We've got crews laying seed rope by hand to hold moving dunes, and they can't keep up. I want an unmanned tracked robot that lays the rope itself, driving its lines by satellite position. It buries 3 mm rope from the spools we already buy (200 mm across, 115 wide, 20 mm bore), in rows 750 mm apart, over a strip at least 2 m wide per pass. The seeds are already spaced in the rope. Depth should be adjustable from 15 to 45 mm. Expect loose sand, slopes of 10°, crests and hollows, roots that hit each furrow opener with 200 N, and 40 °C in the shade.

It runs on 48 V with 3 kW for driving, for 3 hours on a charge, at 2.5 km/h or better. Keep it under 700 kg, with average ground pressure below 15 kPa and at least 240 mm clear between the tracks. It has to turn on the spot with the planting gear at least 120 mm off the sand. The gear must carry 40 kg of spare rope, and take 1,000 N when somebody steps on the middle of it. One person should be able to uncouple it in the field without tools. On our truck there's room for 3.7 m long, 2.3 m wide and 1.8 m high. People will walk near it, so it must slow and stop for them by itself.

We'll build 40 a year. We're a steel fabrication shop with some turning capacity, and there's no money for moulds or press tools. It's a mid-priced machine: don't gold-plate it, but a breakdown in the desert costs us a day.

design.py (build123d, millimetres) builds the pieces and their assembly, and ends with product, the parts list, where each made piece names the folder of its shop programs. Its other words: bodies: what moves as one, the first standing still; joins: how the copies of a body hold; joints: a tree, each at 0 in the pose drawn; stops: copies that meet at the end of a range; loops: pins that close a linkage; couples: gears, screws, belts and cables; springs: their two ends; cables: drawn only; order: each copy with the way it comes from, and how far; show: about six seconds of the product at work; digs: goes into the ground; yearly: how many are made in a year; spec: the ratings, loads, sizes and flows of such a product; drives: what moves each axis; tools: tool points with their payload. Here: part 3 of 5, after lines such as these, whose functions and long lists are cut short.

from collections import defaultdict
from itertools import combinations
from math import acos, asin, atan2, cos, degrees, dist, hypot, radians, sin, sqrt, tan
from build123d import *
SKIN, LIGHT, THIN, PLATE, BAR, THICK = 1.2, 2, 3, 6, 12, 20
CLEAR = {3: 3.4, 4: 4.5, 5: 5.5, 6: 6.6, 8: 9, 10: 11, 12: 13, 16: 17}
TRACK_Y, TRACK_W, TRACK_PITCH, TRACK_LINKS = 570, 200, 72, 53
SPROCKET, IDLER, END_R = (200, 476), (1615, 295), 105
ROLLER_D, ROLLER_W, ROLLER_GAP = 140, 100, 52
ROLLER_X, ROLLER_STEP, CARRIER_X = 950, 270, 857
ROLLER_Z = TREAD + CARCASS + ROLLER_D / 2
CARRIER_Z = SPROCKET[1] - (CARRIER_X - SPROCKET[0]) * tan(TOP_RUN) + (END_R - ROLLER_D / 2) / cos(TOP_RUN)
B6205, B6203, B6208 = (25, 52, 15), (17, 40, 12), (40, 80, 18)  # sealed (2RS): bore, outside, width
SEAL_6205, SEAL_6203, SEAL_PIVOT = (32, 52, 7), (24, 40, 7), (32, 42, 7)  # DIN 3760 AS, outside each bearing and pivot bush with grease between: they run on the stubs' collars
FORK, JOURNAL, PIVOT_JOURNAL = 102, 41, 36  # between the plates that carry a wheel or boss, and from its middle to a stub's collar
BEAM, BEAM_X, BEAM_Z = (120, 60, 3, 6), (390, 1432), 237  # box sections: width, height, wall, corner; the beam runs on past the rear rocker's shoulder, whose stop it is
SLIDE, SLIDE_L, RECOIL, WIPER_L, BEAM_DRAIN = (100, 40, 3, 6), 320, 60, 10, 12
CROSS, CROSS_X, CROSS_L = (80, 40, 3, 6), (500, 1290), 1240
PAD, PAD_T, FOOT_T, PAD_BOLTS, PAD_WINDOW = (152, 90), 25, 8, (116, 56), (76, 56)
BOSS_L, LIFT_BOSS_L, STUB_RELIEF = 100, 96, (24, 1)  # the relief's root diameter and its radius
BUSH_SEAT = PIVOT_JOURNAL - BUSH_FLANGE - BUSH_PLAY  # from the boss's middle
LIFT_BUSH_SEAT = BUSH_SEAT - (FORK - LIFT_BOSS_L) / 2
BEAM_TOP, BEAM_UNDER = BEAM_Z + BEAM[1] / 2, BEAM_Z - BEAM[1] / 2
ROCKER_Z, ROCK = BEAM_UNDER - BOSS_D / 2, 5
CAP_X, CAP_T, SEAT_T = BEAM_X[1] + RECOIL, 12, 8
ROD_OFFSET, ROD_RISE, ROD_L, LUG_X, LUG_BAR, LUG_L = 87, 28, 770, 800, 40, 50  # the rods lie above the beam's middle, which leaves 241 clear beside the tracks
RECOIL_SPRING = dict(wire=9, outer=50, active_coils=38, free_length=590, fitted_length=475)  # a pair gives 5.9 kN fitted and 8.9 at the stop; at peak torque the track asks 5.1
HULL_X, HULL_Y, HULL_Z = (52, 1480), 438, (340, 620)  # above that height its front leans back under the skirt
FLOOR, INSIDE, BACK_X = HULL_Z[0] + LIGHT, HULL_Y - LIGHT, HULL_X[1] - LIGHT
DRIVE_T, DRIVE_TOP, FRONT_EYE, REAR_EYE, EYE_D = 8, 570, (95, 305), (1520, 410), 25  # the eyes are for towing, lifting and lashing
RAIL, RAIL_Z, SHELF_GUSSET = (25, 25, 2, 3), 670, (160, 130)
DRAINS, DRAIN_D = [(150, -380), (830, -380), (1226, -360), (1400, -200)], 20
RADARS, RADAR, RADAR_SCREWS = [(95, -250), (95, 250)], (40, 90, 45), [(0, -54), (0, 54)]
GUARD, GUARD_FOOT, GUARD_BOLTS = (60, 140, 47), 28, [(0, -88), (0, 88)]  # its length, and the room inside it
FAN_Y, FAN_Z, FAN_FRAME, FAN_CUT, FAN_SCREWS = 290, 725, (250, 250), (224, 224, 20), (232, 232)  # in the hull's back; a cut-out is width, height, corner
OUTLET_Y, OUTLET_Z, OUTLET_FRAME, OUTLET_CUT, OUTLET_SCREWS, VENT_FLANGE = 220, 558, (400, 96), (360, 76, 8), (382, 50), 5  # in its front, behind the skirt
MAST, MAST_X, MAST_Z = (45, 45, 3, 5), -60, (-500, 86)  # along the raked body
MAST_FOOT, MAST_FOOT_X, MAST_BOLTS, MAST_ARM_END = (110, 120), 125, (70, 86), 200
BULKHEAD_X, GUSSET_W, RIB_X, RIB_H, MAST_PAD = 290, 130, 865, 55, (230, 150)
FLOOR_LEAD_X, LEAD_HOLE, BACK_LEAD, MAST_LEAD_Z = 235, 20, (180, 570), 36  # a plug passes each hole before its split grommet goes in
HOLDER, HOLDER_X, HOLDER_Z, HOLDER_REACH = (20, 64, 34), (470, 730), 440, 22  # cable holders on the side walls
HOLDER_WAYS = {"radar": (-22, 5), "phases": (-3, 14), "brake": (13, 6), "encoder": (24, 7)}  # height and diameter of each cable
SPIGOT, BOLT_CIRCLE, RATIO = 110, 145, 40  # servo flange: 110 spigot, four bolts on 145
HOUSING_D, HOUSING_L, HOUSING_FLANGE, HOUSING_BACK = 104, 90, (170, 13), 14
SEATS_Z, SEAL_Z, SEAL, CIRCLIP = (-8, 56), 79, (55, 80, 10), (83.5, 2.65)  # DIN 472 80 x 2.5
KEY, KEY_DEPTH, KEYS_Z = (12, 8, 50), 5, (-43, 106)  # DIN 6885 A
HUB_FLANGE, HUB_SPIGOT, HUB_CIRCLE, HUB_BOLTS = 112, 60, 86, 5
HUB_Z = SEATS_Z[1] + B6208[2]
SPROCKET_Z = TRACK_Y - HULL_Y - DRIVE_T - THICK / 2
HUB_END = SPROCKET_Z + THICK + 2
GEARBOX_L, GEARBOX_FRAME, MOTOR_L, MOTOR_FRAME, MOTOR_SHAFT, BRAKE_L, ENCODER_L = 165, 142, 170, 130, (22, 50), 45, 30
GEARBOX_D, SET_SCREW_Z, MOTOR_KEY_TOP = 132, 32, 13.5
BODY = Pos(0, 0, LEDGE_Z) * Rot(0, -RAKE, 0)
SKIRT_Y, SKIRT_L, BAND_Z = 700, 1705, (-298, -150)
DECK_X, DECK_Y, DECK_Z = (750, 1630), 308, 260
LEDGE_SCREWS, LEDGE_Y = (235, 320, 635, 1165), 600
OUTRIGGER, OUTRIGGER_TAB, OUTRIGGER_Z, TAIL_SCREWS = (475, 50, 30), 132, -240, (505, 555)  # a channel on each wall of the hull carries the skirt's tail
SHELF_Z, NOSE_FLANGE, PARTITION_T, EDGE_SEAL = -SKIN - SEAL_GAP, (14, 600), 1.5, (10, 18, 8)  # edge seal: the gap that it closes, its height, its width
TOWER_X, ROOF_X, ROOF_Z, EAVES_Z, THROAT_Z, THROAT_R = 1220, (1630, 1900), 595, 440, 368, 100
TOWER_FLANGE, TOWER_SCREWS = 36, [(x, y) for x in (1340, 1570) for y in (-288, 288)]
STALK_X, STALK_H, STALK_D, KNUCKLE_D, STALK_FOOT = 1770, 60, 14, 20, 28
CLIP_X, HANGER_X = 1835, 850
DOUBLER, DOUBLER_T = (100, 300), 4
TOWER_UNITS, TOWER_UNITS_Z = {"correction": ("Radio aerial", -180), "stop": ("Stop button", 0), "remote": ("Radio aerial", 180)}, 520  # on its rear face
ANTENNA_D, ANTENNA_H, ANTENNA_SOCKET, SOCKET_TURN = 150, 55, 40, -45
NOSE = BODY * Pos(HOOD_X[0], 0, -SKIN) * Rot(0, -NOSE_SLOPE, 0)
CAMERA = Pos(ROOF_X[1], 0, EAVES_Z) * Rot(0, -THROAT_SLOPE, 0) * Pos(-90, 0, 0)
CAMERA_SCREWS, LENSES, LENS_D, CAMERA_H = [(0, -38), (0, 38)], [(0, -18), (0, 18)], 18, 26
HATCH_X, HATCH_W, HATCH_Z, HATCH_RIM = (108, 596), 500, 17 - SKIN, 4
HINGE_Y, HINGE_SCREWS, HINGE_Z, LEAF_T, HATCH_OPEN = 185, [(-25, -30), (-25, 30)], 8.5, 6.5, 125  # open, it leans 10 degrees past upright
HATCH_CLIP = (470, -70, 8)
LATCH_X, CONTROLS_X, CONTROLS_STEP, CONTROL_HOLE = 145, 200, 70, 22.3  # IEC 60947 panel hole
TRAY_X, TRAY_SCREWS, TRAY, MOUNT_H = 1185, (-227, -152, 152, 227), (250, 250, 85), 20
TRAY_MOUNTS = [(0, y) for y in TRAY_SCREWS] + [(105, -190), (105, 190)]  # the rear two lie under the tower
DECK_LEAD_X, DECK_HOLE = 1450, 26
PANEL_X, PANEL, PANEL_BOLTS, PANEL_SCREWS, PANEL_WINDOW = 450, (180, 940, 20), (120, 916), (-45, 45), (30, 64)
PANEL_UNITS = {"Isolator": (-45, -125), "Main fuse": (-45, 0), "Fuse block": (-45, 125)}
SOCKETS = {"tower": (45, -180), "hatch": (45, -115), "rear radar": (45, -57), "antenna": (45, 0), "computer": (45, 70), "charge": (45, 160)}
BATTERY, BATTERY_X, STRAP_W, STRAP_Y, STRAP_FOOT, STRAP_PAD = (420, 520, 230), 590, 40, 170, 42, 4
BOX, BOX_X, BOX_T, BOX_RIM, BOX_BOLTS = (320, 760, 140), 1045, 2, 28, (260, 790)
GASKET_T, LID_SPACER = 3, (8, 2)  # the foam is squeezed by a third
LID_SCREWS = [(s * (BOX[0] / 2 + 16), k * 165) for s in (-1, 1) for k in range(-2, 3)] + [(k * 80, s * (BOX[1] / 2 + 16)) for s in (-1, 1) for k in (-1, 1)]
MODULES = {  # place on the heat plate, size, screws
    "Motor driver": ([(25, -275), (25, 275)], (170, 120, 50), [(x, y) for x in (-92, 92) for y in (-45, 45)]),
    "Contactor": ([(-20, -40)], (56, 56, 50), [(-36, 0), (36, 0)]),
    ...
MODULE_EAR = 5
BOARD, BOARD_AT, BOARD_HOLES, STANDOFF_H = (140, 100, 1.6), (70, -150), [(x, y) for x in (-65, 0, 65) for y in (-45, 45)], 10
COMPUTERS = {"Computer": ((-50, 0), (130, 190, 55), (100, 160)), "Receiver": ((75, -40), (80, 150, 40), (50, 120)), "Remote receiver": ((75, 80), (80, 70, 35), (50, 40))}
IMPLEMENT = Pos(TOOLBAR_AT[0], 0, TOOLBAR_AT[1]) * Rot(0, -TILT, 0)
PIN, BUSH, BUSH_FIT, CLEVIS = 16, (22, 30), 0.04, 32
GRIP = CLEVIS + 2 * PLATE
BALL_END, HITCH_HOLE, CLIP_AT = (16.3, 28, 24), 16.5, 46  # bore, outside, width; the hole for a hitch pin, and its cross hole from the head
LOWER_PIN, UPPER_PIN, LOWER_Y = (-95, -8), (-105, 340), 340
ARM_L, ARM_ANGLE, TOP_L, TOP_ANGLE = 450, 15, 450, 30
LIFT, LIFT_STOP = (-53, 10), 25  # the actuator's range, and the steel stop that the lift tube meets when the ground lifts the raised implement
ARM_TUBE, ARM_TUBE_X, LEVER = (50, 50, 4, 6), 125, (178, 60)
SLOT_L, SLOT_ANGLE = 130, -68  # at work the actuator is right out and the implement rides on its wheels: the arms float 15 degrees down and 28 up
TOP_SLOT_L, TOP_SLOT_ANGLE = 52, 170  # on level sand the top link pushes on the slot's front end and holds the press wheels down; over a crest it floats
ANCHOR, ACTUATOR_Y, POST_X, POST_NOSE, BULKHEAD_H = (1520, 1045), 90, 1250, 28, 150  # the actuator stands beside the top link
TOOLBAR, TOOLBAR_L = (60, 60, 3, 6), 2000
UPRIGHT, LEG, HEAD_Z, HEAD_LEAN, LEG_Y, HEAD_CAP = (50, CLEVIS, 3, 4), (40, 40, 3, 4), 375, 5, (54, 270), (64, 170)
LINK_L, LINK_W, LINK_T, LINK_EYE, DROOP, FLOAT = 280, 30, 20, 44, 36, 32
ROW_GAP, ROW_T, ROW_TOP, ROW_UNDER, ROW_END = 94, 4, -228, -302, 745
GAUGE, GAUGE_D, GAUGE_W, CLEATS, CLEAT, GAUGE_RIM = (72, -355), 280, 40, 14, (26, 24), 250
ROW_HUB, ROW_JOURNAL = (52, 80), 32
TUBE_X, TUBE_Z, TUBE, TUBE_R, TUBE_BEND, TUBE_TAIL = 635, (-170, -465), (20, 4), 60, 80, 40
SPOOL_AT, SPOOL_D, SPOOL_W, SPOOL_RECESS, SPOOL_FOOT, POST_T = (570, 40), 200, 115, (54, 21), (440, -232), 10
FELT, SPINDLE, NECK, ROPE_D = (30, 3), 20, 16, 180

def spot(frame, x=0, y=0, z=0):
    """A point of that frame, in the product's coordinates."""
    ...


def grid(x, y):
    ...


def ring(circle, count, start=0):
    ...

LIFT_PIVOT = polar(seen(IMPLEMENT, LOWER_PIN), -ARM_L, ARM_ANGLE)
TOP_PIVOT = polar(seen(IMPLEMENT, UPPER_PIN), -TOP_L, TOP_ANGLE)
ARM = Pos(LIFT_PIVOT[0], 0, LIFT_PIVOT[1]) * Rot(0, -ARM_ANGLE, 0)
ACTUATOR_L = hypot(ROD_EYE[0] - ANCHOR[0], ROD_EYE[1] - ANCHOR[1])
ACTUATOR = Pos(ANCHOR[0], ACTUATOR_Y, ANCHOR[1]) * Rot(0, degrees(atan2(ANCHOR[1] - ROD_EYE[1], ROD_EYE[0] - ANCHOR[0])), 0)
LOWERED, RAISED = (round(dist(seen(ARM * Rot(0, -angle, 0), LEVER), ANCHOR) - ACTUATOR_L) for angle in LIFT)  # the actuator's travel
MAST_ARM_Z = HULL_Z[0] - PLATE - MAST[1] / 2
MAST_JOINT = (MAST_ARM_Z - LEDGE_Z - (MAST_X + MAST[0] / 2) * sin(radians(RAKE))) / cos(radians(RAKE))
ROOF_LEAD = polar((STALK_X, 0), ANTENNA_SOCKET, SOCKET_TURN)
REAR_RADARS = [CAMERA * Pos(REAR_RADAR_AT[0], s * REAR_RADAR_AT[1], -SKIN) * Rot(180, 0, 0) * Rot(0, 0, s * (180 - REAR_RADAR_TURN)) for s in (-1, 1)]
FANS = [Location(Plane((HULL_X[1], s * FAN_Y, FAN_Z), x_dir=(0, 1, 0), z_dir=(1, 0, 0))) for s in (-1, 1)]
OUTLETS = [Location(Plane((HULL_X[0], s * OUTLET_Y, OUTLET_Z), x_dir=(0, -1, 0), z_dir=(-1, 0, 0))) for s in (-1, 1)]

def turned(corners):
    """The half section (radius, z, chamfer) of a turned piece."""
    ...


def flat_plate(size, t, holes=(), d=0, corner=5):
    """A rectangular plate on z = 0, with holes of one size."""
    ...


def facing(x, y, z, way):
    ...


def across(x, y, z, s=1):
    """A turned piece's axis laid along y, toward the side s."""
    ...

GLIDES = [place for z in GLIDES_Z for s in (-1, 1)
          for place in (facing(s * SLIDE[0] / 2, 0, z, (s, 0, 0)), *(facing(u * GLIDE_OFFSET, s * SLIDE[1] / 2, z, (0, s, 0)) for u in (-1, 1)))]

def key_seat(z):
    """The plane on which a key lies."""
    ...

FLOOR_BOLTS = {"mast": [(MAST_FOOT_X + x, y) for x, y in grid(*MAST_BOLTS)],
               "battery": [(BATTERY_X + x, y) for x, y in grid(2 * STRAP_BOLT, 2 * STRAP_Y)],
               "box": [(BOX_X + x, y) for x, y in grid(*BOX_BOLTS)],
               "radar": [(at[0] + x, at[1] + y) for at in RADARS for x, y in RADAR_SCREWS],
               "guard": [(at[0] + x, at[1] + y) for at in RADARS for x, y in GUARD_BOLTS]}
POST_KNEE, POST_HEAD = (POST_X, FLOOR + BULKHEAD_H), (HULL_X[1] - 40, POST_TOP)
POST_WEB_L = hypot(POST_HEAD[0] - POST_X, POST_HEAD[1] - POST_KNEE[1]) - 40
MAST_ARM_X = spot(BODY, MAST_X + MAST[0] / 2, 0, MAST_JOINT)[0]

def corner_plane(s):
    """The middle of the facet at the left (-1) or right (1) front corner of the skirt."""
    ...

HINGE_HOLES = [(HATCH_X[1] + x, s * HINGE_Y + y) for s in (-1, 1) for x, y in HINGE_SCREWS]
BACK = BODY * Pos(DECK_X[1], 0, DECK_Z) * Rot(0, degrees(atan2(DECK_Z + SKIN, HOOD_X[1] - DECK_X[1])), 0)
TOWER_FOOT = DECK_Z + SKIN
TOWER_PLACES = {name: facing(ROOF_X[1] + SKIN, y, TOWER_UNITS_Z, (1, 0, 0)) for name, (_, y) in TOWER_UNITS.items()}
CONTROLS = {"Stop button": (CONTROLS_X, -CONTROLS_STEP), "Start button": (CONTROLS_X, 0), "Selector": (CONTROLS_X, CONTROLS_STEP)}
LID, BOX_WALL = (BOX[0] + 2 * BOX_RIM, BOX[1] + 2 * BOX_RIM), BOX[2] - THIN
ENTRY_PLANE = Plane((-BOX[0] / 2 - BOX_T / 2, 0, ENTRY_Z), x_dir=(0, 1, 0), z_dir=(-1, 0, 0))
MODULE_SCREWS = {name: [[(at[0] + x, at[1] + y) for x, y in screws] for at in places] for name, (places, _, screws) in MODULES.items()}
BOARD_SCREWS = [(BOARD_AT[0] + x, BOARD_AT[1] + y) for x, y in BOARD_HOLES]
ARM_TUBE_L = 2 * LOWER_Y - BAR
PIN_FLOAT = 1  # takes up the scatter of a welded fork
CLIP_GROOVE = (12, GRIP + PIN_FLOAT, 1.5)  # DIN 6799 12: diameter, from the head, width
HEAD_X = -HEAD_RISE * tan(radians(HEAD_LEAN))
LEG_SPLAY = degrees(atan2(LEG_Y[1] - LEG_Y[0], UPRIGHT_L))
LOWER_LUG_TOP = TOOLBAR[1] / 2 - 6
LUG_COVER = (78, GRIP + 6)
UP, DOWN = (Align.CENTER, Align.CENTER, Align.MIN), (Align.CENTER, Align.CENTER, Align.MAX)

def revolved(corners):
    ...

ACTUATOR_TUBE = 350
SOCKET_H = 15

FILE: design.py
def make_camera():
    with BuildPart() as camera:
        with BuildSketch():
            RectangleRounded(32, 96, 8)
        extrude(amount=CAMERA_H)
        with Locations(*LENSES):
            Cylinder(LENS_D / 2, SKIN, align=DOWN)
        with Locations(*CAMERA_SCREWS):
            Hole(2.5, 10)
    return camera.part


def make_cable_holder():
    with BuildPart() as holder:
        Box(*HOLDER, align=UP)
        chamfer(holder.edges().filter_by(Axis.X).group_by(Axis.Z)[-1], 4)
        Hole(3, 10)
        for height, d in HOLDER_WAYS.values():
            with Locations(facing(0, height, HOLDER_REACH, (1, 0, 0))):
                Hole(d / 2 + 0.25)
    return holder.part


def make_strap_pad():
    return flat_plate((BATTERY[0] - 20, STRAP_W), STRAP_PAD, corner=0)


CLIP_BORE, HANGER_BORE, HATCH_CLIP_BORE = 6, 20, 8.5


def clip_eye(bore):
    return -bore / 2 - 13, -bore / 2 - 3


def make_cable_clip(bore):
    x, z = clip_eye(bore)
    with BuildPart() as clip:
        with BuildSketch(Plane.XZ):
            with Locations((x, 0)):
                Rectangle(8 - x, 2, align=(Align.MIN, Align.MAX))
            with Locations((x, z)):
                Circle(bore / 2 + 2.5)
                Circle(bore / 2, mode=Mode.SUBTRACT)
        extrude(amount=6, both=True)
        Hole(CLEAR[6] / 2)
    return clip.part


def make_hatch_clip():
    drop = HATCH_Z - HATCH_CLIP[2]
    with BuildPart() as clip:
        Box(28, 28, 2, align=DOWN)
        with BuildSketch(Plane.YZ):
            with Locations((0, -drop)):
                Circle(HATCH_CLIP_BORE / 2 + 2)
                Circle(HATCH_CLIP_BORE / 2, mode=Mode.SUBTRACT)
        extrude(amount=6, both=True)
    return clip.part


def make_drain_plug():
    r = DRAIN_D / 2
    return revolved([(0, -LIGHT - 2), (r + 0.8, -LIGHT - 2, 0.6), (r + 0.8, -LIGHT), (r, -LIGHT), (r, 0), (r + 2, 0), (r + 2, 2), (0, 2)])


def make_gearbox_plug():
    return revolved([(0, -8), (4.1, -8, 0.5), (4.1, 0), (6, 0), (6, 2), (0, 2)])


def make_spool():
    r, barrel, bore, recess, deep = SPOOL_D / 2, 36, SPINDLE / 2 + 0.2, SPOOL_RECESS[0] / 2, SPOOL_RECESS[1]
    with BuildPart() as spool:
        revolve(turned([(bore, deep), (recess, deep), (recess, 0, 1), (r, 0, 1), (r, 6), (barrel, 6), (barrel, SPOOL_W - 6), (r, SPOOL_W - 6), (r, SPOOL_W, 1),
                        (recess, SPOOL_W, 1), (recess, SPOOL_W - deep), (bore, SPOOL_W - deep)]), Axis.Z)
        with Locations(*[(x, y, z) for x, y in ring(136, 8) for z in (0, SPOOL_W)]):
            Hole(11, 3)
    return spool.part


def make_spool_knob():
    with BuildPart() as knob:
        revolve(turned([(5, 0), (FELT[0] / 2, 0), (FELT[0] / 2, 4), (11, 8), (11, 22), (25, 25), (25, 36, 3), (0, 36), (0, 19), (5, 19)]), Axis.Z)
        with PolarLocations(28, 6):
            Hole(8)
    return knob.part


def make_rope_eye():
    r = TUBE[0] / 2
    return revolved([(4, -8, 0.5), (r - TUBE[1] - 0.05, -8, 0.5), (r - TUBE[1] - 0.05, 0), (r, 0), (r, 4, 1), (4, 4, 2)])


def make_seed_rope():
    return revolved([(36, 6), (ROPE_D / 2, 6), (ROPE_D / 2, SPOOL_W - 6), (36, SPOOL_W - 6)])


# ======== where each copy sits, what it is joined to, and when it goes in

PLACES, BODIES = defaultdict(list), defaultdict(list)
JOINS, JOINTS, LIMITS, LOOPS, COUPLES, DRIVES, SPRINGS = [], [], [], [], [], [], []
BODIES["chassis"] = []
FLIP, HALF_TURN = Rot(180, 0, 0), Rot(0, 0, 180)
X, Y, Z = (1, 0, 0), (0, 1, 0), (0, 0, 1)
NEG_X, NEG_Y, NEG_Z = (-1, 0, 0), (0, -1, 0), (0, 0, -1)
SIDES = {"left": -1, "right": 1}
OUT_OF_HULL = [(0, 0, 500)]
OUT_OF_BOW = [(70, 0, 0), *OUT_OF_HULL]
ALONG_X = Location(Plane.YZ)  # a section's width lies along y, its length along x


def copy(piece, place, body="chassis"):
    PLACES[piece].append(place)
    BODIES[body].append(f"{piece}-{len(PLACES[piece])}")
    return BODIES[body][-1]


def frame_of(name):
    piece, _, number = name.rpartition("-")
    return PLACES[piece][int(number) - 1]


def heading(frame, way):
    return [round(v, 5) for v in Vector(spot(frame, *way)) - frame.position]


def put(names, way=Z, travel=60, frame=None, then=()):
    """A step of the order; the way it comes from is given in the first copy's own axes, or in the frame named. then: further moves outward."""
    names = [names] if isinstance(names, str) else list(names)
    way = heading(frame or frame_of(names[0]), way)
    return {"put": names, "path": [[v * travel for v in way], *then]} if then else {"put": names, "from": way, "travel": travel}


def group(name, steps, way=Z, travel=300, frame=Pos()):
    return [{"group": name, "steps": steps}, put("@" + name, way, travel, frame)]


def join(kind, name, *others):
    JOINS.extend([name, other, kind] for other in others)
    return name


def hinge(name, on, at, moves=None, **more):
    JOINTS.append({"name": name, "type": "hinge", "on": on, "moves": moves or name, "at": spot(at), "axis": NEG_Y, **more})


def bolted(bolt, nut, places, grip, body="chassis", travel=40, then=()):
    """Bolts whose heads bear at these places, and their nuts beyond the grip."""
    return [put([copy(bolt, p, body) for p in places], Z, grip + travel), put([copy(nut, p * Pos(0, 0, -grip) * FLIP, body) for p in places], Z, 20, then=then)]


def bearing(size, place, inner_body, outer_body):
    return copy(f"Bearing {size} inner ring", place, inner_body), copy(f"Bearing {size} outer ring", place, outer_body)


def on_bearings(hub, centre, wheel, carrier, size=6205):
    """Two bearings and two seals pressed into a hub, and two stubs that butt inside them and hold the inner rings."""
    journal, stub_name, width, seal_name, seal_z = ((JOURNAL, "Axle stub", B6205[2], "Roller seal", ROLLER_W / 2 - SEAL_6205[2]) if size == 6205 else
                                                    (ROW_JOURNAL, "Row stub", B6203[2], "Row seal", ROW_HUB[1] / 2 - SEAL_6203[2]))
    steps = []
    for end in (centre, centre * FLIP):
        inner, outer = bearing(size, end * Pos(0, 0, journal - width), carrier, wheel)
        join("press", outer, hub)
        seal = join("press", copy(seal_name, end * Pos(0, 0, seal_z - 0.5), wheel), hub)
        steps += [put([outer, inner], Z, 30), put(seal, Z, 15), put(copy(stub_name, end, carrier), Z, 60)]
    hinge(wheel, carrier, centre)
    return steps

def track_roller(name, x, z, s, carrier, way):
    centre = across(x, s * TRACK_Y, z, s)
    hub = copy("Roller hub", centre, name)
    welding = [{"put": [hub]}]
    for end in (across(x, s * TRACK_Y, z, side) for side in (-1, 1)):
        web = join("weld", copy("Roller web", end * Pos(0, 0, ROLLER_GAP / 2), name), hub)
        roller = join("weld", copy("Track roller", frame_of(web), name), web)
        welding += [put(web, Z, 40), put(roller, Z, 40)]
    steps = group(name, [*welding, *on_bearings(hub, centre, name, carrier)], way, 140)
    grip = FORK + PLATE * (1 if z == CARRIER_Z else 2)
    return roller, steps + bolted("Axle bolt", "Lock nut M12", [centre * Pos(0, 0, grip - FORK / 2 - PLATE)], grip, carrier)


def bushed(boss, centre, boss_body, pin_body, length=BOSS_L, seat=BUSH_SEAT):
    """Two flanged bushes and two seals in a boss that is packed with grease, and the stubs that they turn on."""
    ends = (centre, centre * FLIP)
    pressed = [join("press", copy(piece, end * Pos(0, 0, z), boss_body), boss) for end in ends
               for piece, z in (("Flanged bush", seat), ("Pivot seal", length / 2 - SEAL_PIVOT[2] - 1))]
    return [put(piece, Z, 45) for piece in pressed] + [put(copy("Pivot stub", end, pin_body), Z, 60) for end in ends]


def fork_plates(piece, x, y, z, body="chassis", gap=FORK, frame=Pos(), t=PLATE):
    return [copy(piece, frame * Pos(x, y + s * (gap + t) / 2, z), body) for s in (-1, 1)]


def pinned(frame, at, y, body):
    place = frame * across(at[0], y - (GRIP + PIN_FLOAT) / 2, at[1], -1)
    return [put(copy("Pivot pin", place, body), Z, 60), put(copy("E clip", place * Pos(0, 0, -CLIP_GROOVE[1] - 1.4) * Rot(0, 0, 90), body), NEG_X, 25)]


def hitched(name, frame, at, y, turn=90):
    """A pin that comes out by hand. It is free to turn, and so a body of its own."""
    place = frame * across(at[0], y - GRIP / 2, at[1], -1) * Rot(0, 0, turn)
    pin = copy("Hitch pin", place, name)
    return pin, [put(pin, Z, 70), put(join("snap", copy("R clip", place * Pos(0, 0, -CLIP_AT), name), pin), NEG_X, 35)]


def pivot_bush(eye, frame, at, y, body):
    return put(join("press", copy("Pivot bush", frame * across(at[0], y - BUSH[1] / 2, at[1]), body), eye), Z, 40)


def link(name, place):
    bar = copy("Link", place, name)
    return bar, [{"put": [bar]}, *[pivot_bush(bar, place, (x, 0), 0, name) for x in (0, LINK_L)]]


def panel_mounted(name, place, sheet, body="chassis", then=()):
    return [put(copy(name, place, body), Z, 60), put(copy("Panel nut", place * Pos(0, 0, -sheet) * FLIP, body), Z, 45, then=then)]


def radar(name, place, sheet, then):
    return [*panel_mounted(name, place, sheet, then=then),
            *bolted("Screw M5x16", "Lock nut M5", [place * Pos(*at, MODULE_EAR) for at in RADAR_SCREWS], MODULE_EAR + sheet, then=then)]


# ---- hull: MIG welded tight in a fixture, with spacers in each fork
def hull():
    floor = copy("Hull floor", Pos())
    back = join("weld", copy("Hull back", Pos(BACK_X, 0, 0) * ALONG_X), floor)
    sides = [join("weld", copy(f"Hull {side}", Pos()), floor, back) for side in SIDES]
    posts = [join("weld", p, floor, back) for p in fork_plates("Hitch post", 0, ACTUATOR_Y, 0, gap=CLEVIS)]
    lean = degrees(atan2(POST_HEAD[1] - POST_KNEE[1], POST_HEAD[0] - POST_X))
    web = join("weld", copy("Post web", Pos(POST_X, ACTUATOR_Y, POST_KNEE[1]) * Rot(0, -lean, 0) * Pos(POST_WEB_L / 2 + 20, 0, -PLATE - 3)), *posts)
    partition = join("weld", copy("Hull partition", Pos(BACK_X, 0, 0) * ALONG_X), back, *posts)
    bulkhead = join("weld", copy("Hull bulkhead", Pos(POST_X, 0, FLOOR + BULKHEAD_H / 2) * Rot(0, -90, 0)), floor, *sides, *posts)  # takes the hitch post's pull
    gussets = [join("weld", g, floor, back, bulkhead) for s in (-1, 1) for g in fork_plates("Lift gusset", 0, s * LOWER_Y, 0)]  # one behind each lift lug
    gussets += [join("weld", g, floor, back, bulkhead) for g in fork_plates("Link gusset", 0, 0, 0, gap=CLEVIS)]  # and each link lug
    front = join("weld", copy("Drive bulkhead", Pos(BULKHEAD_X, 0, FLOOR) * ALONG_X), floor, *sides)  # holds the walls against the sprockets' overhang
    rail = join("weld", copy("Cross rail", across(BULKHEAD_X + THIN / 2, -INSIDE, RAIL_Z)), front, *sides)
    rib = join("weld", copy("Floor rib", Pos(RIB_X, 0, FLOOR + RIB_H / 2) * Rot(0, -90, 0)), floor, *sides)  # carries the battery's rear
    pad = join("weld", copy("Mast pad", Pos(0, 0, FLOOR)), floor, front)
    steps = [{"put": [floor]}, put(back, Z, 40), *group("hitch post", [{"put": [posts[0]]}, put(web, Y, 60), put(posts[1], Y)], Z, 520), put(partition, Z, 240, Pos()),
             put([bulkhead, rib], Z, 40), put(gussets, Z, 800), put(pad), put(front), put(rail, Z, 60, Pos()), put(sides[0], NEG_Y, 200), put(sides[1], Y, 200)]
    plates = fork_plates("Drive plate", 0, 0, 0, gap=2 * HULL_Y, t=DRIVE_T)
    for s, side, plate in zip((-1, 1), sides, plates):
        steps += [put(join("weld", plate, side), (0, s, 0), 200),
                  put(join("weld", copy("Shelf gusset", BODY * Pos(BULKHEAD_X, s * HULL_Y, SHELF_Z - LIGHT) * Rot(0, 0, 90 * s)), side), NEG_Z, 40),
                  put(join("weld", copy("Outrigger", BODY * across(SKIRT_L, s * HULL_Y, OUTRIGGER_Z, s)), side))]
    for x in CROSS_X:
        member = join("weld", copy("Cross member", Pos(x, CROSS_L / 2, HULL_Z[0] - CROSS[1] / 2) * Rot(90, 0, 0)), floor, *sides)
        steps.append(put(member, NEG_Y))
        for s in (-1, 1):
            steps += [put(join("weld", copy("Cross foot", Pos(x, s * TRACK_Y, BEAM_TOP + PAD_T)), member), NEG_Z),
                      put(join("weld", copy("Cross cap", across(x, s * CROSS_L / 2, HULL_Z[0] - CROSS[1] / 2, s)), member))]
    steps.append(put(join("weld", copy("Bumper", Pos()), floor, *plates), NEG_X))
    steps.append(put([join("weld", lug, back) for s in (-1, 1) for lug in fork_plates("Lift lug", LIFT_PIVOT[0], s * LOWER_Y, LIFT_PIVOT[1])], X))
    steps += [put(join("weld", lug, back), X) for lug in fork_plates("Link lug", 0, 0, 0, gap=CLEVIS)]
    steps.append(put([join("weld", copy("Battery stop", Pos(BATTERY_X, s * (BATTERY[1] / 2 + 1), FLOOR) * Rot(0, 0, 90 * s)), floor) for s in (-1, 1)], Z, 540))
    nuts = [join("crimp", copy("Rivet nut", BODY * Pos(x, s * LEDGE_Y, SHELF_Z)), side) for s, side in zip((-1, 1), sides) for x in LEDGE_SCREWS]
    steps += [put(nuts, Z, 25), put([join("snap", copy("Drain plug", Pos(*at, HULL_Z[0]) * FLIP), floor) for at in DRAINS], Z, 20)]
    for at in RADARS:
        place = Pos(*at, HULL_Z[0]) * FLIP
        steps += [*radar("Radar", place, LIGHT, OUT_OF_BOW), put(copy("Radar guard", place)),
                  *bolted("Screw M6x16", "Lock nut M6", [place * Pos(*bolt, THIN) for bolt in GUARD_BOLTS], THIN + LIGHT, then=OUT_OF_BOW)]
    return steps


# ---- cooling: two fans blow filtered air in at the back, over power box, battery and motors, and out at the front. The hull stands under a slight pressure, which keeps sand out.
def cooling():
    steps = []
    for piece, places, screws, way_out in (("Filter fan", FANS, FAN_SCREWS, [(-20, 0, 0), *OUT_OF_HULL]), ("Air outlet", OUTLETS, OUTLET_SCREWS, OUT_OF_BOW)):
        steps += [put([copy(piece, place) for place in places], Z, 110),
                  *bolted("Screw M5x16", "Lock nut M5", [place * Pos(*at, VENT_FLANGE) for place in places for at in grid(*screws)], VENT_FLANGE + LIGHT, then=way_out)]
    return steps


def hull_seals():
    return [put(join("glue", copy("Hull gasket", BODY * Pos(0, 0, SHELF_Z)), "Hull floor-1", "Hull left-1", "Hull right-1")),
            put(join("glue", copy("Edge seal", Pos(BACK_X, 0, 0) * ALONG_X), "Hull partition-1"), Z, 60, Pos())]


# ---- one final drive: the housing is screwed to the drive plate from outside; the gearbox then slides onto its shaft and spigot, and the motor into the gearbox
def final_drive(side, s):
    wall, name, rotor = across(SPROCKET[0], s * (HULL_Y + DRIVE_T), SPROCKET[1], s), f"{side} sprocket", f"{side} rotor"
    at = lambda z: wall * Pos(0, 0, z)
    housing, shaft = copy("Drive housing", wall), copy("Drive shaft", wall, name)
    rings = [bearing(6208, at(z), name, "chassis") for z in SEATS_Z]
    keys = [join("press", copy("Key", wall * Location(key_seat(z)), name), shaft) for z in KEYS_Z]
    hub, sprocket = copy("Sprocket hub", wall, name), copy("Sprocket", at(SPROCKET_Z), name)
    for inner, outer in rings:
        join("press", inner, shaft)
    spacer = copy("Bearing spacer", at(SEATS_Z[0] + B6208[2]))
    spindle = [{"put": [shaft]}, put(rings[0], NEG_Z, 100), put(spacer, Z, 140), put(rings[1], Z, 100), put(keys, Z, 30)]
    axle = [{"put": [housing]}, *group(f"{side} shaft", spindle, Z, 180, wall),
            {"put": [join("snap", copy("Circlip", at(HUB_Z)), housing)], "from": heading(wall, Z), "travel": 80},
            put(join("press", copy("Shaft seal", at(SEAL_Z)), housing), Z, 70)]
    flange = at(-DRIVE_T - GEARBOX_L)
    motor = flange * Rot(0, 0, -90 * s)
    case, output, sun = copy("Gearbox case", motor), copy("Gearbox output", flange, name), copy("Gearbox input", motor, rotor)
    parts = [copy("Motor stator", motor), copy("Motor rotor", motor, rotor), copy("Motor brake", motor * Pos(0, 0, -MOTOR_L)), copy("Motor encoder", motor * Pos(0, 0, -MOTOR_L - BRAKE_L))]
    gear_motor = [put([case, output, sun], NEG_Z, 70, then=OUT_OF_HULL),
                  put([copy("Flange screw", wall * Pos(x, y, HOUSING_FLANGE[1])) for x, y in ring(BOLT_CIRCLE, 4, 45)], Z, 40),
                  put(parts, NEG_Z, MOTOR_SHAFT[1] + 3, then=OUT_OF_HULL),
                  *[put(copy("Motor screw", flange * Pos(x, y, -12) * FLIP), Z, 40, then=[(x / 3, 0, 0), *OUT_OF_HULL]) for x, y in ring(BOLT_CIRCLE, 4, 45)],
                  put(copy("Set screw", motor * facing(MOTOR_KEY_TOP + 6, 0, SET_SCREW_Z, X), rotor), Z, 60),
                  put(join("press", copy("Gearbox plug", motor * facing(GEARBOX_D / 2, 0, SET_SCREW_Z, X)), case), Z, 20)]
    hinge(name, "chassis", wall)
    hinge(rotor, "chassis", wall)
    COUPLES.append({"follows": rotor, "drive": name, "ratio": RATIO, "between": [sun, output], "unit": True})
    DRIVES.append({"joint": name, "by": parts[:2], "rated": 170, "peak": 350, "speed": 450, "brake": True})
    return sprocket, [*group(f"{side} axle", axle, Z, 100, wall), put([copy("Housing screw", wall * Pos(x, y, HOUSING_FLANGE[1])) for x, y in ring(BOLT_CIRCLE, 4)], Z, 30),
                      *gear_motor, put(hub, Z, 70),
                      put(copy("End washer", at(HUB_END), name), Z, 20), put(copy("End bolt", at(HUB_END + PLATE), name), Z, 40), put(sprocket, Z, 60),
                      put([copy("Sprocket bolt", wall * Pos(x, y, SPROCKET_Z + THICK), name) for x, y in ring(HUB_CIRCLE, HUB_BOLTS, 180)], Z, 50)]


# ---- one track frame with its rollers, idler and tensioner
def track_unit(side, s, sprocket):
    y, slide, idler = s * TRACK_Y, f"{side} idler slide", f"{side} idler"
    on_axis = lambda x: Pos(x, y, BEAM_Z) * ALONG_X
    to_rods = (Pos(0, ROD_RISE, 0), Pos(0, ROD_RISE, 0) * HALF_TURN)
    beam = copy("Track beam", on_axis(BEAM_X[0]))
    welded = lambda *copies: [join("weld", c, beam) for c in copies]
    pivots = {end: across(ROLLER_X + k * ROLLER_STEP, y, ROCKER_Z, s) for end, k in (("front", -1.5), ("rear", 1.5))}
    bosses = dict(zip(pivots, welded(*[copy("Pivot boss", p) for p in pivots.values()])))
    lugs = welded(*[copy("Tension lug", on_axis(LUG_X) * turn * Pos((BEAM[0] + LUG_BAR) / 2, 0, 0)) for turn in to_rods])
    steps = [{"put": [beam]}, put(welded(copy("Beam cap", on_axis(BEAM_X[0] - THIN))), NEG_Z), *[put(lug, X) for lug in lugs],
             put(welded(*[copy("Beam pad", Pos(x, y, BEAM_TOP)) for x in CROSS_X], copy("Carrier post", Pos(CARRIER_X, y - s * (FORK + PLATE) / 2, CARRIER_Z)))),
             put([*welded(*fork_plates("Roller hanger", ROLLER_X, y, ROLLER_Z)), *bosses.values()], NEG_Z)]
    rollers = {}
    for end, centre in pivots.items():
        rocker, x = f"{side} {end} rocker", centre.position.X
        plates = fork_plates("Rocker", x, y, ROCKER_Z, rocker)
        steps += [*bushed(bosses[end], centre, "chassis", rocker), put(plates, NEG_Z), *bolted("Axle bolt", "Lock nut M12", [centre * Pos(0, 0, FORK / 2 + PLATE)], FORK + 2 * PLATE, rocker)]
        hinge(rocker, "chassis", centre, range=[-ROCK, ROCK], holds_by="load")
        LIMITS.extend({"joint": rocker, "at": a, "between": [plates[0], beam]} for a in (-ROCK, ROCK))
        rollers.update({x + k * ROLLER_STEP / 2: rocker for k in (-1, 1)})
    rollers[ROLLER_X] = "chassis"
    running = {}
    for n, (x, carrier) in enumerate(sorted(rollers.items()), 1):
        name = f"{side} roller {n}"
        running[name], more = track_roller(name, x, ROLLER_Z, s, carrier, NEG_Z)
        steps += more
    running[f"{side} carrier roller"], more = track_roller(f"{side} carrier roller", CARRIER_X, CARRIER_Z, s, "chassis", Z)
    steps += more

    seat, end_nuts = CAP_X - RECOIL_SPRING["fitted_length"], []
    for n, turn in enumerate(to_rods, 1):  # a spring on each side, so that the slide does not cock
        on_rod = lambda x: on_axis(x) * turn * Pos(ROD_OFFSET, 0, 0)
        rod, spring = copy("Tension rod", on_rod(CAP_X + CAP_T + 20)), copy("Recoil spring", on_rod(seat))
        washer = copy("Spring seat", on_rod(seat - SEAT_T))
        tensioner = [{"put": [rod]}, put(copy("Lock nut M12", on_rod(seat - SEAT_T) * FLIP), Z, 270), put(copy("Nut M12", on_rod(LUG_X + LUG_L)), NEG_Z, 120),
                     *group(f"{side} spring guide {n}", [{"put": [washer]}, put(join("weld", copy("Spring guide", on_rod(seat)), washer))], X, 530), put(spring, Z, 530)]
        steps += [*group(f"{side} tensioner {n}", tensioner, X, 110), put(copy("Nut M12", on_rod(LUG_X) * FLIP), Z, 60)]
        end_nuts.append(copy("Lock nut M12", on_rod(CAP_X + CAP_T)))
        SPRINGS.append({"copy": spring, "from": ["chassis", spot(on_rod(seat))], "to": [slide, spot(on_rod(CAP_X))]})
    tube, cap = copy("Slide tube", on_axis(CAP_X - SLIDE_L), slide), copy("Slide cap", on_axis(CAP_X), slide)
    wiper = join("glue", copy("Slide wiper", on_axis(BEAM_X[1] - WIPER_L)), beam)
    pads = [put(join("press", copy("Slide pad", frame_of(tube) * place, slide), tube), Z, 15) for place in GLIDES]
    forks = [join("weld", f, cap) for f in fork_plates("Idler fork", IDLER[0], y, IDLER[1], slide)]
    centre = across(IDLER[0], y, IDLER[1], s)
    hub = copy("Idler hub", centre, idler)
    running[idler] = join("weld", copy("Idler disc", centre, idler), hub)
    steps += group(slide, [{"put": [tube]}, put(join("weld", cap, tube)), put(forks, X), put(wiper, NEG_Z, 280), *pads], X, 280)
    steps += [put(end_nuts, Z, 40), *group(idler, [{"put": [hub]}, put(running[idler], Z, 70), *on_bearings(hub, centre, idler, slide)], X, 160),
              *bolted("Axle bolt", "Lock nut M12", [centre * Pos(0, 0, FORK / 2 + PLATE)], FORK + 2 * PLATE, slide)]
    # The slide gives against its springs; the nuts on the lugs also set it, 60 in to take the track off and 30 out. Only the first is a joint
    JOINTS.append({"name": slide, "type": "slide", "on": "chassis", "moves": slide, "at": spot(on_axis(BEAM_X[1])), "axis": X, "range": [-RECOIL, 0]})
    LIMITS.extend([{"joint": slide, "at": 0, "between": [cap, end_nuts[0]]}, {"joint": slide, "at": -RECOIL, "between": [cap, beam]}])

    track = copy("Track", Pos(0, y, 0))
    for name, wheel in running.items():
        COUPLES.append({"follows": name, "drive": f"{side} sprocket", "between": [wheel, sprocket], "belt": track})
    feet = [copy("Foot bolt", Pos(x + u, y + v, BEAM_TOP + PAD_T + FOOT_T)) for x in CROSS_X for u, v in grid(*PAD_BOLTS)]
    return [*group(f"{side} track frame", steps, (0, s, 0), 300), put(feet, Z, 30),
            {"put": [track], "in_place": "wound"}]  # the endless belt is levered over the wheels while the idler is drawn in


# ---- front mast with its antenna
FRONT_ANTENNA, REAR_ANTENNA = BODY * Pos(MAST_X, 0, MAST_Z[1] + 4), BODY * Pos(STALK_X, 0, ROOF_Z + SKIN + STALK_H) * Rot(0, 0, SOCKET_TURN)


def antenna_on(place):
    return [put(copy("Antenna", place), Z, 40), put(copy("Coax plug", place * Pos(ANTENNA_SOCKET, 0, 0) * FLIP), Z, 12)]


def mast():
    tube = copy("Mast", BODY * Pos(MAST_X, 0, MAST_Z[0]))
    arm = join("weld", copy("Mast arm", Pos(MAST_ARM_X, 0, MAST_ARM_Z) * ALONG_X), tube)
    foot = join("weld", copy("Mast foot", Pos(MAST_FOOT_X, 0, HULL_Z[0] - PLATE)), arm)
    cap = join("weld", copy("Mast cap", BODY * Pos(MAST_X, 0, MAST_Z[1])), tube)
    low, high = (join("snap", copy("Mast grommet", BODY * facing(MAST_X + MAST[0] / 2, 0, z, X)), tube) for z in (MAST_JOINT, MAST_LEAD_Z))
    return [*group("mast", [{"put": [tube]}, put(arm), put(foot), put(cap), put(low, Z, 8, then=[(240, 0, 0)]), put(high, Z, 20)], NEG_X, 230),
            *bolted("Bolt M8x25", "Lock nut M8", [Pos(x, y, HULL_Z[0] - PLATE) * FLIP for x, y in FLOOR_BOLTS["mast"]], 2 * PLATE + LIGHT, travel=15, then=OUT_OF_BOW),
            put(join("snap", copy("Floor grommet", Pos(FLOOR_LEAD_X, 0, FLOOR)), "Hull floor-1"), Z, 20)]


# ---- battery and power box
BOX_FRAME = Pos(BOX_X, 0, FLOOR)
HEAT_PLATE = BOX_FRAME * Pos(0, 0, BOX_T + PLATE)
BOARD_FRAME = HEAT_PLATE * Pos(*BOARD_AT, STANDOFF_H)


def battery():
    steps = [put(copy("Battery", Pos(BATTERY_X, 0, FLOOR)), Z, 540)]
    for side, s in SIDES.items():
        strap = copy("Battery strap", Pos(BATTERY_X, s * STRAP_Y, FLOOR))
        pad = join("glue", copy("Strap pad", Pos(BATTERY_X, s * STRAP_Y, FLOOR + BATTERY[2])), strap)
        steps += group(f"{side} strap", [{"put": [strap]}, put(pad, NEG_Z, 240)], Z, 540)
    return steps + bolted("Bolt M8x16", "Lock nut M8", [Pos(x, y, FLOOR + THIN) for x, y in FLOOR_BOLTS["battery"]], LIGHT + THIN)


def cable_holders():
    steps = []
    for s in (-1, 1):
        steps += [put([copy("Cable holder", Location(Plane((x, s * INSIDE, HOLDER_Z), x_dir=(s, 0, 0), z_dir=(0, -s, 0)))) for x in HOLDER_X], Z, 20, then=OUT_OF_HULL),
                  put([copy("Screw M6x10", across(x, s * HULL_Y, HOLDER_Z, s)) for x in HOLDER_X], Z, 20)]
    return steps


def power_box():
    box, rim = copy("Power box", BOX_FRAME), copy("Box rim", BOX_FRAME * Pos(0, 0, BOX_WALL))
    ends = [join("weld", end, box, rim) for end in fork_plates("Box end", 0, 0, 0, gap=BOX[1], frame=BOX_FRAME, t=BOX_T)]  # TIG welded tight all round
    feet = [join("press", copy("Clinch nut M6", BOX_FRAME * Pos(*at, BOX_T)), box) for at in grid(*BOX_BOLTS)]
    nuts = [join("press", copy("Clinch nut M5", BOX_FRAME * Pos(*at, BOX_WALL) * FLIP), rim) for at in LID_SCREWS]
    plate = [{"put": [join("glue", copy("Heat plate", BOX_FRAME * Pos(0, 0, BOX_T)), box)]}]  # with heat-conducting epoxy
    for name, (places, _, _) in MODULES.items():
        plate += [put([copy(name, HEAT_PLATE * Pos(*at)) for at in places]), put([copy("Screw M5x10", HEAT_PLATE * Pos(*at, MODULE_EAR)) for at in sum(MODULE_SCREWS[name], [])], Z, 60)]
    plate += [put([copy("Standoff", HEAT_PLATE * Pos(*at)) for at in BOARD_SCREWS]), put(copy("Controller board", BOARD_FRAME)),
              put([copy("Board screw", HEAT_PLATE * Pos(*at, STANDOFF_H + BOARD[2])) for at in BOARD_SCREWS])]
    entry = join("snap", copy("Cable entry", BOX_FRAME * Location(ENTRY_PLANE)), box)
    steps = [{"put": [box]}, put(feet, Z, 20), put(ends, Z, 150), *group("box rim", [{"put": [join("weld", rim, box)]}, put(nuts, Z, 20)], Z, 40),
             *group("heat plate", plate, Z, 160), put(entry, Z, 20)]
    top = BOX_FRAME * Pos(0, 0, BOX[2])
    return [*group("power box", steps, Z, 540), put([copy("Screw M6x10", Pos(*at, HULL_Z[0]) * FLIP) for at in FLOOR_BOLTS["box"]], Z, 20),
            put(join("glue", copy("Box gasket", top), rim)), put([copy("Lid spacer", top * Pos(*at)) for at in LID_SCREWS]), put(copy("Box lid", top * Pos(0, 0, LID_SPACER[1]))),
            put([copy("Screw M5x12", top * Pos(*at, LID_SPACER[1] + THIN)) for at in LID_SCREWS])]


# ---- service panel
PANEL_FRAME = BODY * Pos(PANEL_X, 0, SHELF_Z + BOX_T)
SOCKET_FRAMES = {name: PANEL_FRAME * Pos(*at) for name, at in SOCKETS.items()}
COUPLER_ENDS = SOCKET_FRAMES["antenna"] * Pos(0, 0, SOCKET_H), SOCKET_FRAMES["antenna"] * Pos(0, 0, -14 - SOCKET_H) * FLIP


def service_panel():
    """All leads to the hood part here."""
    steps = [{"put": [copy("Service panel", PANEL_FRAME)]}, *panel_mounted("Charge socket", SOCKET_FRAMES["charge"], BOX_T),
             *panel_mounted("Coax coupler", SOCKET_FRAMES["antenna"], BOX_T), *[put(copy("Coax plug", end), Z, 20) for end in COUPLER_ENDS]]
    for name in ("tower", "hatch", "rear radar", "computer"):
        steps += [*panel_mounted("Lead socket", SOCKET_FRAMES[name], BOX_T), put(copy("Lead plug", SOCKET_FRAMES[name] * Pos(0, 0, SOCKET_H)), Z, 20)]
    for name, (x, y) in PANEL_UNITS.items():
        steps += [put(copy(name, PANEL_FRAME * Pos(x, y))), *bolted("Screw M5x16", "Lock nut M5", [PANEL_FRAME * Pos(x, y + v, 5) for v in PANEL_SCREWS], 5 + BOX_T)]
    steps = group("service panel", steps, Z, 120, BODY)
    for s in (-1, 1):
        steps += bolted("Screw M6x16", "Lock nut M6", [PANEL_FRAME * Pos(x, y) for x, y in grid(*PANEL_BOLTS) if y * s > 0], BOX_T + LIGHT, then=[(0, 0, -40), (0, 250 * s, 0)])
    return steps


# ---- body: sheet steel, TIG welded at the seams and ground flush
TRAY_FRAME = BODY * Pos(TRAY_X, 0, DECK_Z - MOUNT_H - TRAY[2])
LID_TOP, HANGER = HATCH_Z + SKIN, BODY * Pos(HANGER_X, 0, DECK_Z) * Rot(0, 0, -90)


def tower():
    roof = copy("Tower roof", BODY)
    throat = join("weld", copy("Tower throat", BODY), roof)
    walls = {s: join("weld", copy(f"Tower {side}", BODY), roof, throat) for side, s in SIDES.items()}
    nuts = [join("press", copy("Clinch nut M6", BODY * Pos(x, y, TOWER_FOOT + SKIN)), walls[1 if y > 0 else -1]) for x, y in TOWER_SCREWS]
    top, eye, way_out = BODY * Pos(STALK_X, 0, ROOF_Z + SKIN), BODY * CAMERA, [(-270, 0, -40), (0, 0, -320)]
    doubler = join("weld", copy("Roof doubler", BODY * Pos(STALK_X, 0, ROOF_Z - DOUBLER_T)), roof)
    steps = [{"put": [roof]}, put(doubler, NEG_Z, 30), put(throat, X), put(walls[-1], NEG_Y), put(walls[1], Y),
             *[put([n for n, at in zip(nuts, TOWER_SCREWS) if at[1] * s > 0], Z, 10, then=[(0, -80 * s, 0), (0, 0, -100)]) for s in (-1, 1)], put(copy("Antenna stalk", top)),
             put(join("snap", copy("Roof grommet", BODY * Pos(*ROOF_LEAD, ROOF_Z + SKIN)), doubler), Z, 20),
             put(copy("Nut M16", top * Pos(0, 0, -SKIN - DOUBLER_T) * FLIP), Z, 116, then=way_out), *antenna_on(REAR_ANTENNA),
             put(copy("Cable clip", BODY * Pos(CLIP_X, 0, ROOF_Z) * HALF_TURN), NEG_Z, 70, then=way_out),
             *bolted("Screw M6x12", "Lock nut M6", [BODY * Pos(CLIP_X, 0, ROOF_Z + SKIN)], SKIN + 2, then=[(0, 0, -50), *way_out]),
             put(copy("Camera", eye), Z, 20, then=way_out), put([copy("Screw M5x8", eye * Pos(*at, -SKIN) * FLIP) for at in CAMERA_SCREWS], Z, 20)]
    for name, (piece, _) in TOWER_UNITS.items():
        steps += panel_mounted(piece, BODY * TOWER_PLACES[name], SKIN, then=way_out)
    for place in REAR_RADARS:
        steps += radar("Rear radar", BODY * place, SKIN, way_out)
    return [*group("tower", steps, Z, 100, BODY), put([copy("Screw M6x12", BODY * Pos(x, y, DECK_Z) * FLIP) for x, y in TOWER_SCREWS], Z, 20)]


def computers():
    steps = [{"put": [copy("Computer tray", TRAY_FRAME)]}]
    for name, (at, _, screws) in COMPUTERS.items():
        steps += [put(copy(name, TRAY_FRAME * Pos(*at)), Z, 100), put([copy("Screw M5x10", TRAY_FRAME * Pos(at[0] + x, at[1] + y, -BOX_T) * FLIP) for x, y in grid(*screws)[::3]])]
    mounts = [BODY * Pos(TRAY_X + x, y, DECK_Z) for x, y in TRAY_MOUNTS]
    steps += [put([copy("Rubber mount", m) for m in mounts]), put([copy("Lock nut M6", m * Pos(0, 0, -MOUNT_H - BOX_T) * FLIP) for m in mounts], Z, 20)]
    return [*group("computers", steps, NEG_Z, 200, BODY), put([copy("Screw M6x10", m * Pos(0, 0, SKIN)) for m in mounts], Z, 15)]


def hatch(nose):
    lid = copy("Hatch", NOSE, "hatch")
    knuckles = [NOSE * Pos(HATCH_X[1], s * HINGE_Y, HINGE_Z) for s in (-1, 1)]
    hinges = [[copy("Hinge base", k), copy("Hinge leaf", k, "hatch")] for k in knuckles]
    latch = NOSE * Pos(LATCH_X, 0, LID_TOP)
    barrel, knob = copy("Latch body", latch, "hatch"), copy("Latch knob", latch, "latch")
    steps = [{"put": [lid]}, put([barrel, knob], Z, 30), put(copy("Panel nut", latch * Pos(0, 0, -SKIN) * FLIP, "hatch"), Z, 30)]
    for name, at in CONTROLS.items():
        steps += panel_mounted(name, NOSE * Pos(*at, LID_TOP), SKIN, "hatch")
    steps.append(put(join("glue", copy("Hatch clip", NOSE * Pos(*HATCH_CLIP[:2], HATCH_Z), "hatch"), lid), NEG_Z, 30))
    steps += [put(pair, NEG_Z, 30) for pair in hinges] + [put([copy("Screw M5x8", NOSE * Pos(*at, LID_TOP), "hatch") for at in HINGE_HOLES], Z, 15)]
    hinge("hatch", "chassis", NOSE * Pos(HATCH_X[1], 0, HINGE_Z), range=[0, HATCH_OPEN], after={"latch": 90}, holds_by=hinges[0], axis=Y)  # to the hinges' own stops
    hinge("latch", "hatch", latch, range=[0, 90], holds_by=[barrel, knob], axis=heading(NOSE, Z))
    return [put(join("glue", copy("Hatch seal", NOSE * Pos(0, 0, SKIN)), nose)), *group("hatch", steps, Z, 80, NOSE),
            put([copy("Screw M5x8", NOSE * Pos(*at) * FLIP) for at in HINGE_HOLES], Z, 15),
            put(copy("Latch cam", latch * Pos(0, 0, -LID_TOP), "latch"), NEG_Z, 20), put(copy("Screw M5x10", latch * Pos(0, 0, -LID_TOP - 3) * FLIP, "latch"), Z, 20)]


def shell():
    hood = copy("Hood", BODY)
    nose, back = (join("weld", copy(piece, place), hood) for piece, place in (("Nose", NOSE), ("Hood back", BACK)))
    upper = [{"put": [hood]}, put(nose), put(back), put(join("snap", copy("Deck grommet", BODY * Pos(DECK_LEAD_X, 0, TOWER_FOOT)), hood), Z, 20),
             put(copy("Lead hanger", HANGER), NEG_Z, 280), *bolted("Screw M6x12", "Lock nut M6", [HANGER * Pos(0, 0, SKIN)], SKIN + 2), *computers(), *tower(), *hatch(nose)]
    front = copy("Skirt front", BODY)
    lower = [{"put": [front]}]
    for side, s in SIDES.items():
        flank = join("weld", copy(f"Skirt {side}", BODY), front)
        lower += [put(flank, (0, s, 0)), put(join("weld", copy("Skirt corner", BODY * Location(corner_plane(s))), front, flank), (0, 0, -s)),
                  put(join("weld", copy(f"Skirt tail {side}", BODY), flank), X)]
    screws = [BODY * Pos(x, s * LEDGE_Y, SKIN) for x in LEDGE_SCREWS for s in (-1, 1)]
    tails = [BODY * facing(SKIRT_L + SKIN, s * y, OUTRIGGER_Z, X) for y in TAIL_SCREWS for s in (-1, 1)]
    return [*group("hood", upper, Z, 300, BODY), *group("skirt", lower, Z, 1100, BODY), put([copy("Screw M6x16", place) for place in screws], Z, 25),
            *bolted("Screw M6x12", "Lock nut M6", tails, SKIN + LIGHT), *antenna_on(FRONT_ANTENNA)]

# ---- lift frame and actuator
def lift():
    tube = copy("Lift tube", ARM * Pos(ARM_TUBE_X, ARM_TUBE_L / 2, 0) * Rot(90, 0, 0), "lift frame")
    lugs = [join("weld", lug, tube) for lug in fork_plates("Lever lug", 0, ACTUATOR_Y, 0, "lift frame", CLEVIS, ARM)]
    welding, fitting, bolts = [{"put": [tube]}, put(lugs, X)], [], []
    # The left boss locates the frame; the right one is shorter, and takes up the scatter of the two weldments
    for (side, s), piece, sizes in zip(SIDES.items(), ("Pivot boss", "Lift boss"), ((BOSS_L, BUSH_SEAT), (LIFT_BOSS_L, LIFT_BUSH_SEAT))):
        centre = ARM * across(0, s * LOWER_Y, 0, s)
        arm = join("weld", copy("Lift arm", ARM * Pos(0, s * LOWER_Y, 0), "lift frame"), tube)
        boss = join("weld", copy(piece, centre, "lift frame"), arm)
        welding += group(f"{side} lift arm", [{"put": [arm]}, put(boss, Z, 70)], (0, s, 0), 60)
        fitting += [*bushed(boss, centre, "lift frame", "chassis", *sizes), put(join("press", copy("Ball end", centre * Pos(ARM_L, 0, 0), "lift frame"), arm), Z, 30)]
        bolts += bolted("Axle bolt", "Lock nut M12", [centre * Pos(0, 0, FORK / 2 + PLATE)], FORK + 2 * PLATE)
    case, rod = copy("Actuator case", ACTUATOR, "actuator case"), copy("Actuator rod", ACTUATOR * Pos(ACTUATOR_L, 0, 0), "actuator rod")
    hinge("lift", "chassis", ARM, "lift frame")
    LIMITS.append({"joint": "lift", "at": LIFT_STOP, "between": [tube, "Link lug-1"]})
    hinge("actuator swing", "chassis", ACTUATOR, "actuator case")
    JOINTS.append({"name": "actuator", "type": "slide", "on": "actuator case", "moves": "actuator rod", "at": spot(ACTUATOR, ACTUATOR_TUBE), "axis": heading(ACTUATOR, X),
                   "range": [RAISED, LOWERED], "after": {"hitch float": 0, "top float": 0}})
    pin, pinning = hitched("lift pin", ARM, LEVER, ACTUATOR_Y, turn=180)
    JOINTS.append({"name": "hitch float", "type": "slide", "on": "lift frame", "moves": "lift pin", "at": spot(ACTUATOR, ACTUATOR_L),
                   "axis": heading(ARM * Rot(0, -SLOT_ANGLE, 0), X), "range": [0, SLOT_L], "after": {"actuator": LOWERED, "top float": 0}, "holds_by": "load"})
    LIMITS.extend({"joint": "hitch float", "at": end, "between": [pin, lugs[0]]} for end in (0, SLOT_L))
    LOOPS.append({"between": ["actuator rod", "lift pin"], "at": spot(ACTUATOR, ACTUATOR_L), "axis": Y})
    DRIVES.append({"joint": "actuator", "by": [case, rod], "rated": 10000, "peak": 10000, "speed": 10, "brake": True})  # implement and payload ask 4300 at most, and 6700 at rest with a person on them
    grommet = join("snap", copy("Back grommet", facing(HULL_X[1], *BACK_LEAD, X)), "Hull back-1")
    return [put(grommet, Z, 20), put([case, rod], X, 200), *pinned(Pos(), ANCHOR, ACTUATOR_Y, "chassis"), *group("lift frame", welding + fitting, X, 120), *bolts, *pinning]


# ---- toolbar with its headstock
def toolbar():
    body = "toolbar"
    bar = copy("Toolbar", IMPLEMENT * Pos(0, TOOLBAR_L / 2, 0) * Rot(90, 0, 0), body)
    foot = lambda y: IMPLEMENT * Pos(0, y, TOOLBAR[1] / 2) * Rot(0, -HEAD_LEAN, 0)
    upright = copy("Headstock upright", foot(0), body)
    legs = [copy(f"Headstock leg {side}", foot(s * LEG_Y[1]) * Rot(s * LEG_SPLAY, 0, 0), body) for side, s in SIDES.items()]
    lugs = [join("weld", lug, upright) for lug in fork_plates("Top lug", UPPER_PIN[0], 0, UPPER_PIN[1], body, CLEVIS, IMPLEMENT)]
    steps = [{"put": [bar]}, put(join("weld", upright, bar)), put(lugs[0], NEG_Y), put(lugs[1], Y), put([join("weld", leg, bar) for leg in legs], Z, 60, IMPLEMENT),
             put(join("weld", copy("Headstock cap", IMPLEMENT * Pos(HEAD_X, 0, HEAD_Z), body), upright, *legs))]
    for s in (-1, 1):
        lugs = [join("weld", lug, bar) for lug in fork_plates("Lower lug", 0, s * LOWER_Y, 0, body, CLEVIS, IMPLEMENT)]
        cover = copy("Lug cover", IMPLEMENT * Pos(-TOOLBAR[0] / 2 - LUG_COVER[0] / 2, s * LOWER_Y, LOWER_LUG_TOP), body)
        steps += [put(lugs, NEG_X), put(join("weld", cover, *lugs)), put(join("weld", copy("Toolbar cap", IMPLEMENT * across(0, s * TOOLBAR_L / 2, 0, s), body), bar))]
    top = Pos(TOP_PIVOT[0], 0, TOP_PIVOT[1]) * Rot(0, -TOP_ANGLE, 0)
    hinge("toolbar pitch", "lift frame", ARM * Pos(ARM_L, 0, 0), body)
    pin, pinning = hitched("link pin", Pos(), TOP_PIVOT, 0)
    JOINTS.append({"name": "top float", "type": "slide", "on": "chassis", "moves": "link pin", "at": spot(top), "axis": heading(Rot(0, -TOP_SLOT_ANGLE, 0), X),
                   "range": [0, TOP_SLOT_L], "after": {"actuator": 0, "hitch float": 0}, "holds_by": "load"})
    LIMITS.extend({"joint": "top float", "at": end, "between": [pin, "Link lug-1"]} for end in (0, TOP_SLOT_L))
    hinge("top link", "link pin", top)  # turning its barrel sets how the raised rows hang; the thread is no joint here
    LOOPS.append({"between": ["top link", "top hitch pin"], "at": spot(top, TOP_L), "axis": Y})
    steps = [put(copy("Top link", top, "top link"), X, 150), *pinning, *group(body, steps, X, 120)]
    for name, at, y in (("left hitch pin", LOWER_PIN, -LOWER_Y), ("right hitch pin", LOWER_PIN, LOWER_Y), ("top hitch pin", UPPER_PIN, 0)):
        pin, pinning = hitched(name, IMPLEMENT, at, y)
        hinge(name, body, frame_of(pin), holds_by="load")
        steps += pinning
    return steps


# ---- one row unit on its parallel links
def ground_wheel(name, frame, at, carrier):
    centre = frame * across(at[0], 0, at[1], -1)
    hub = copy("Row hub", centre, name)
    if at == GAUGE:
        rim = copy("Gauge rim", centre, name)
        discs = [join("weld", copy("Cleat disc", end * Pos(0, 0, GAUGE_W / 2), name), hub, rim) for end in (centre, centre * FLIP * Rot(0, 0, 180 / CLEATS))]
        steps = [put(discs[0]), put(rim, NEG_Z), put(discs[1])]
    else:
        web = join("weld", copy("Press web", centre, name), hub)
        steps = [put(web), put(join("weld", copy("Press rim", centre, name), web))]  # stainless to mild steel, with 309L wire
    return [*group(name, [{"put": [hub]}, *steps, *on_bearings(hub, centre, name, carrier, 6203)], NEG_Z, 220),
            *bolted("Row axle bolt", "Lock nut M10", [centre * Pos(0, 0, ROW_GAP / 2 + ROW_T)], ROW_GAP + 2 * ROW_T, carrier)]
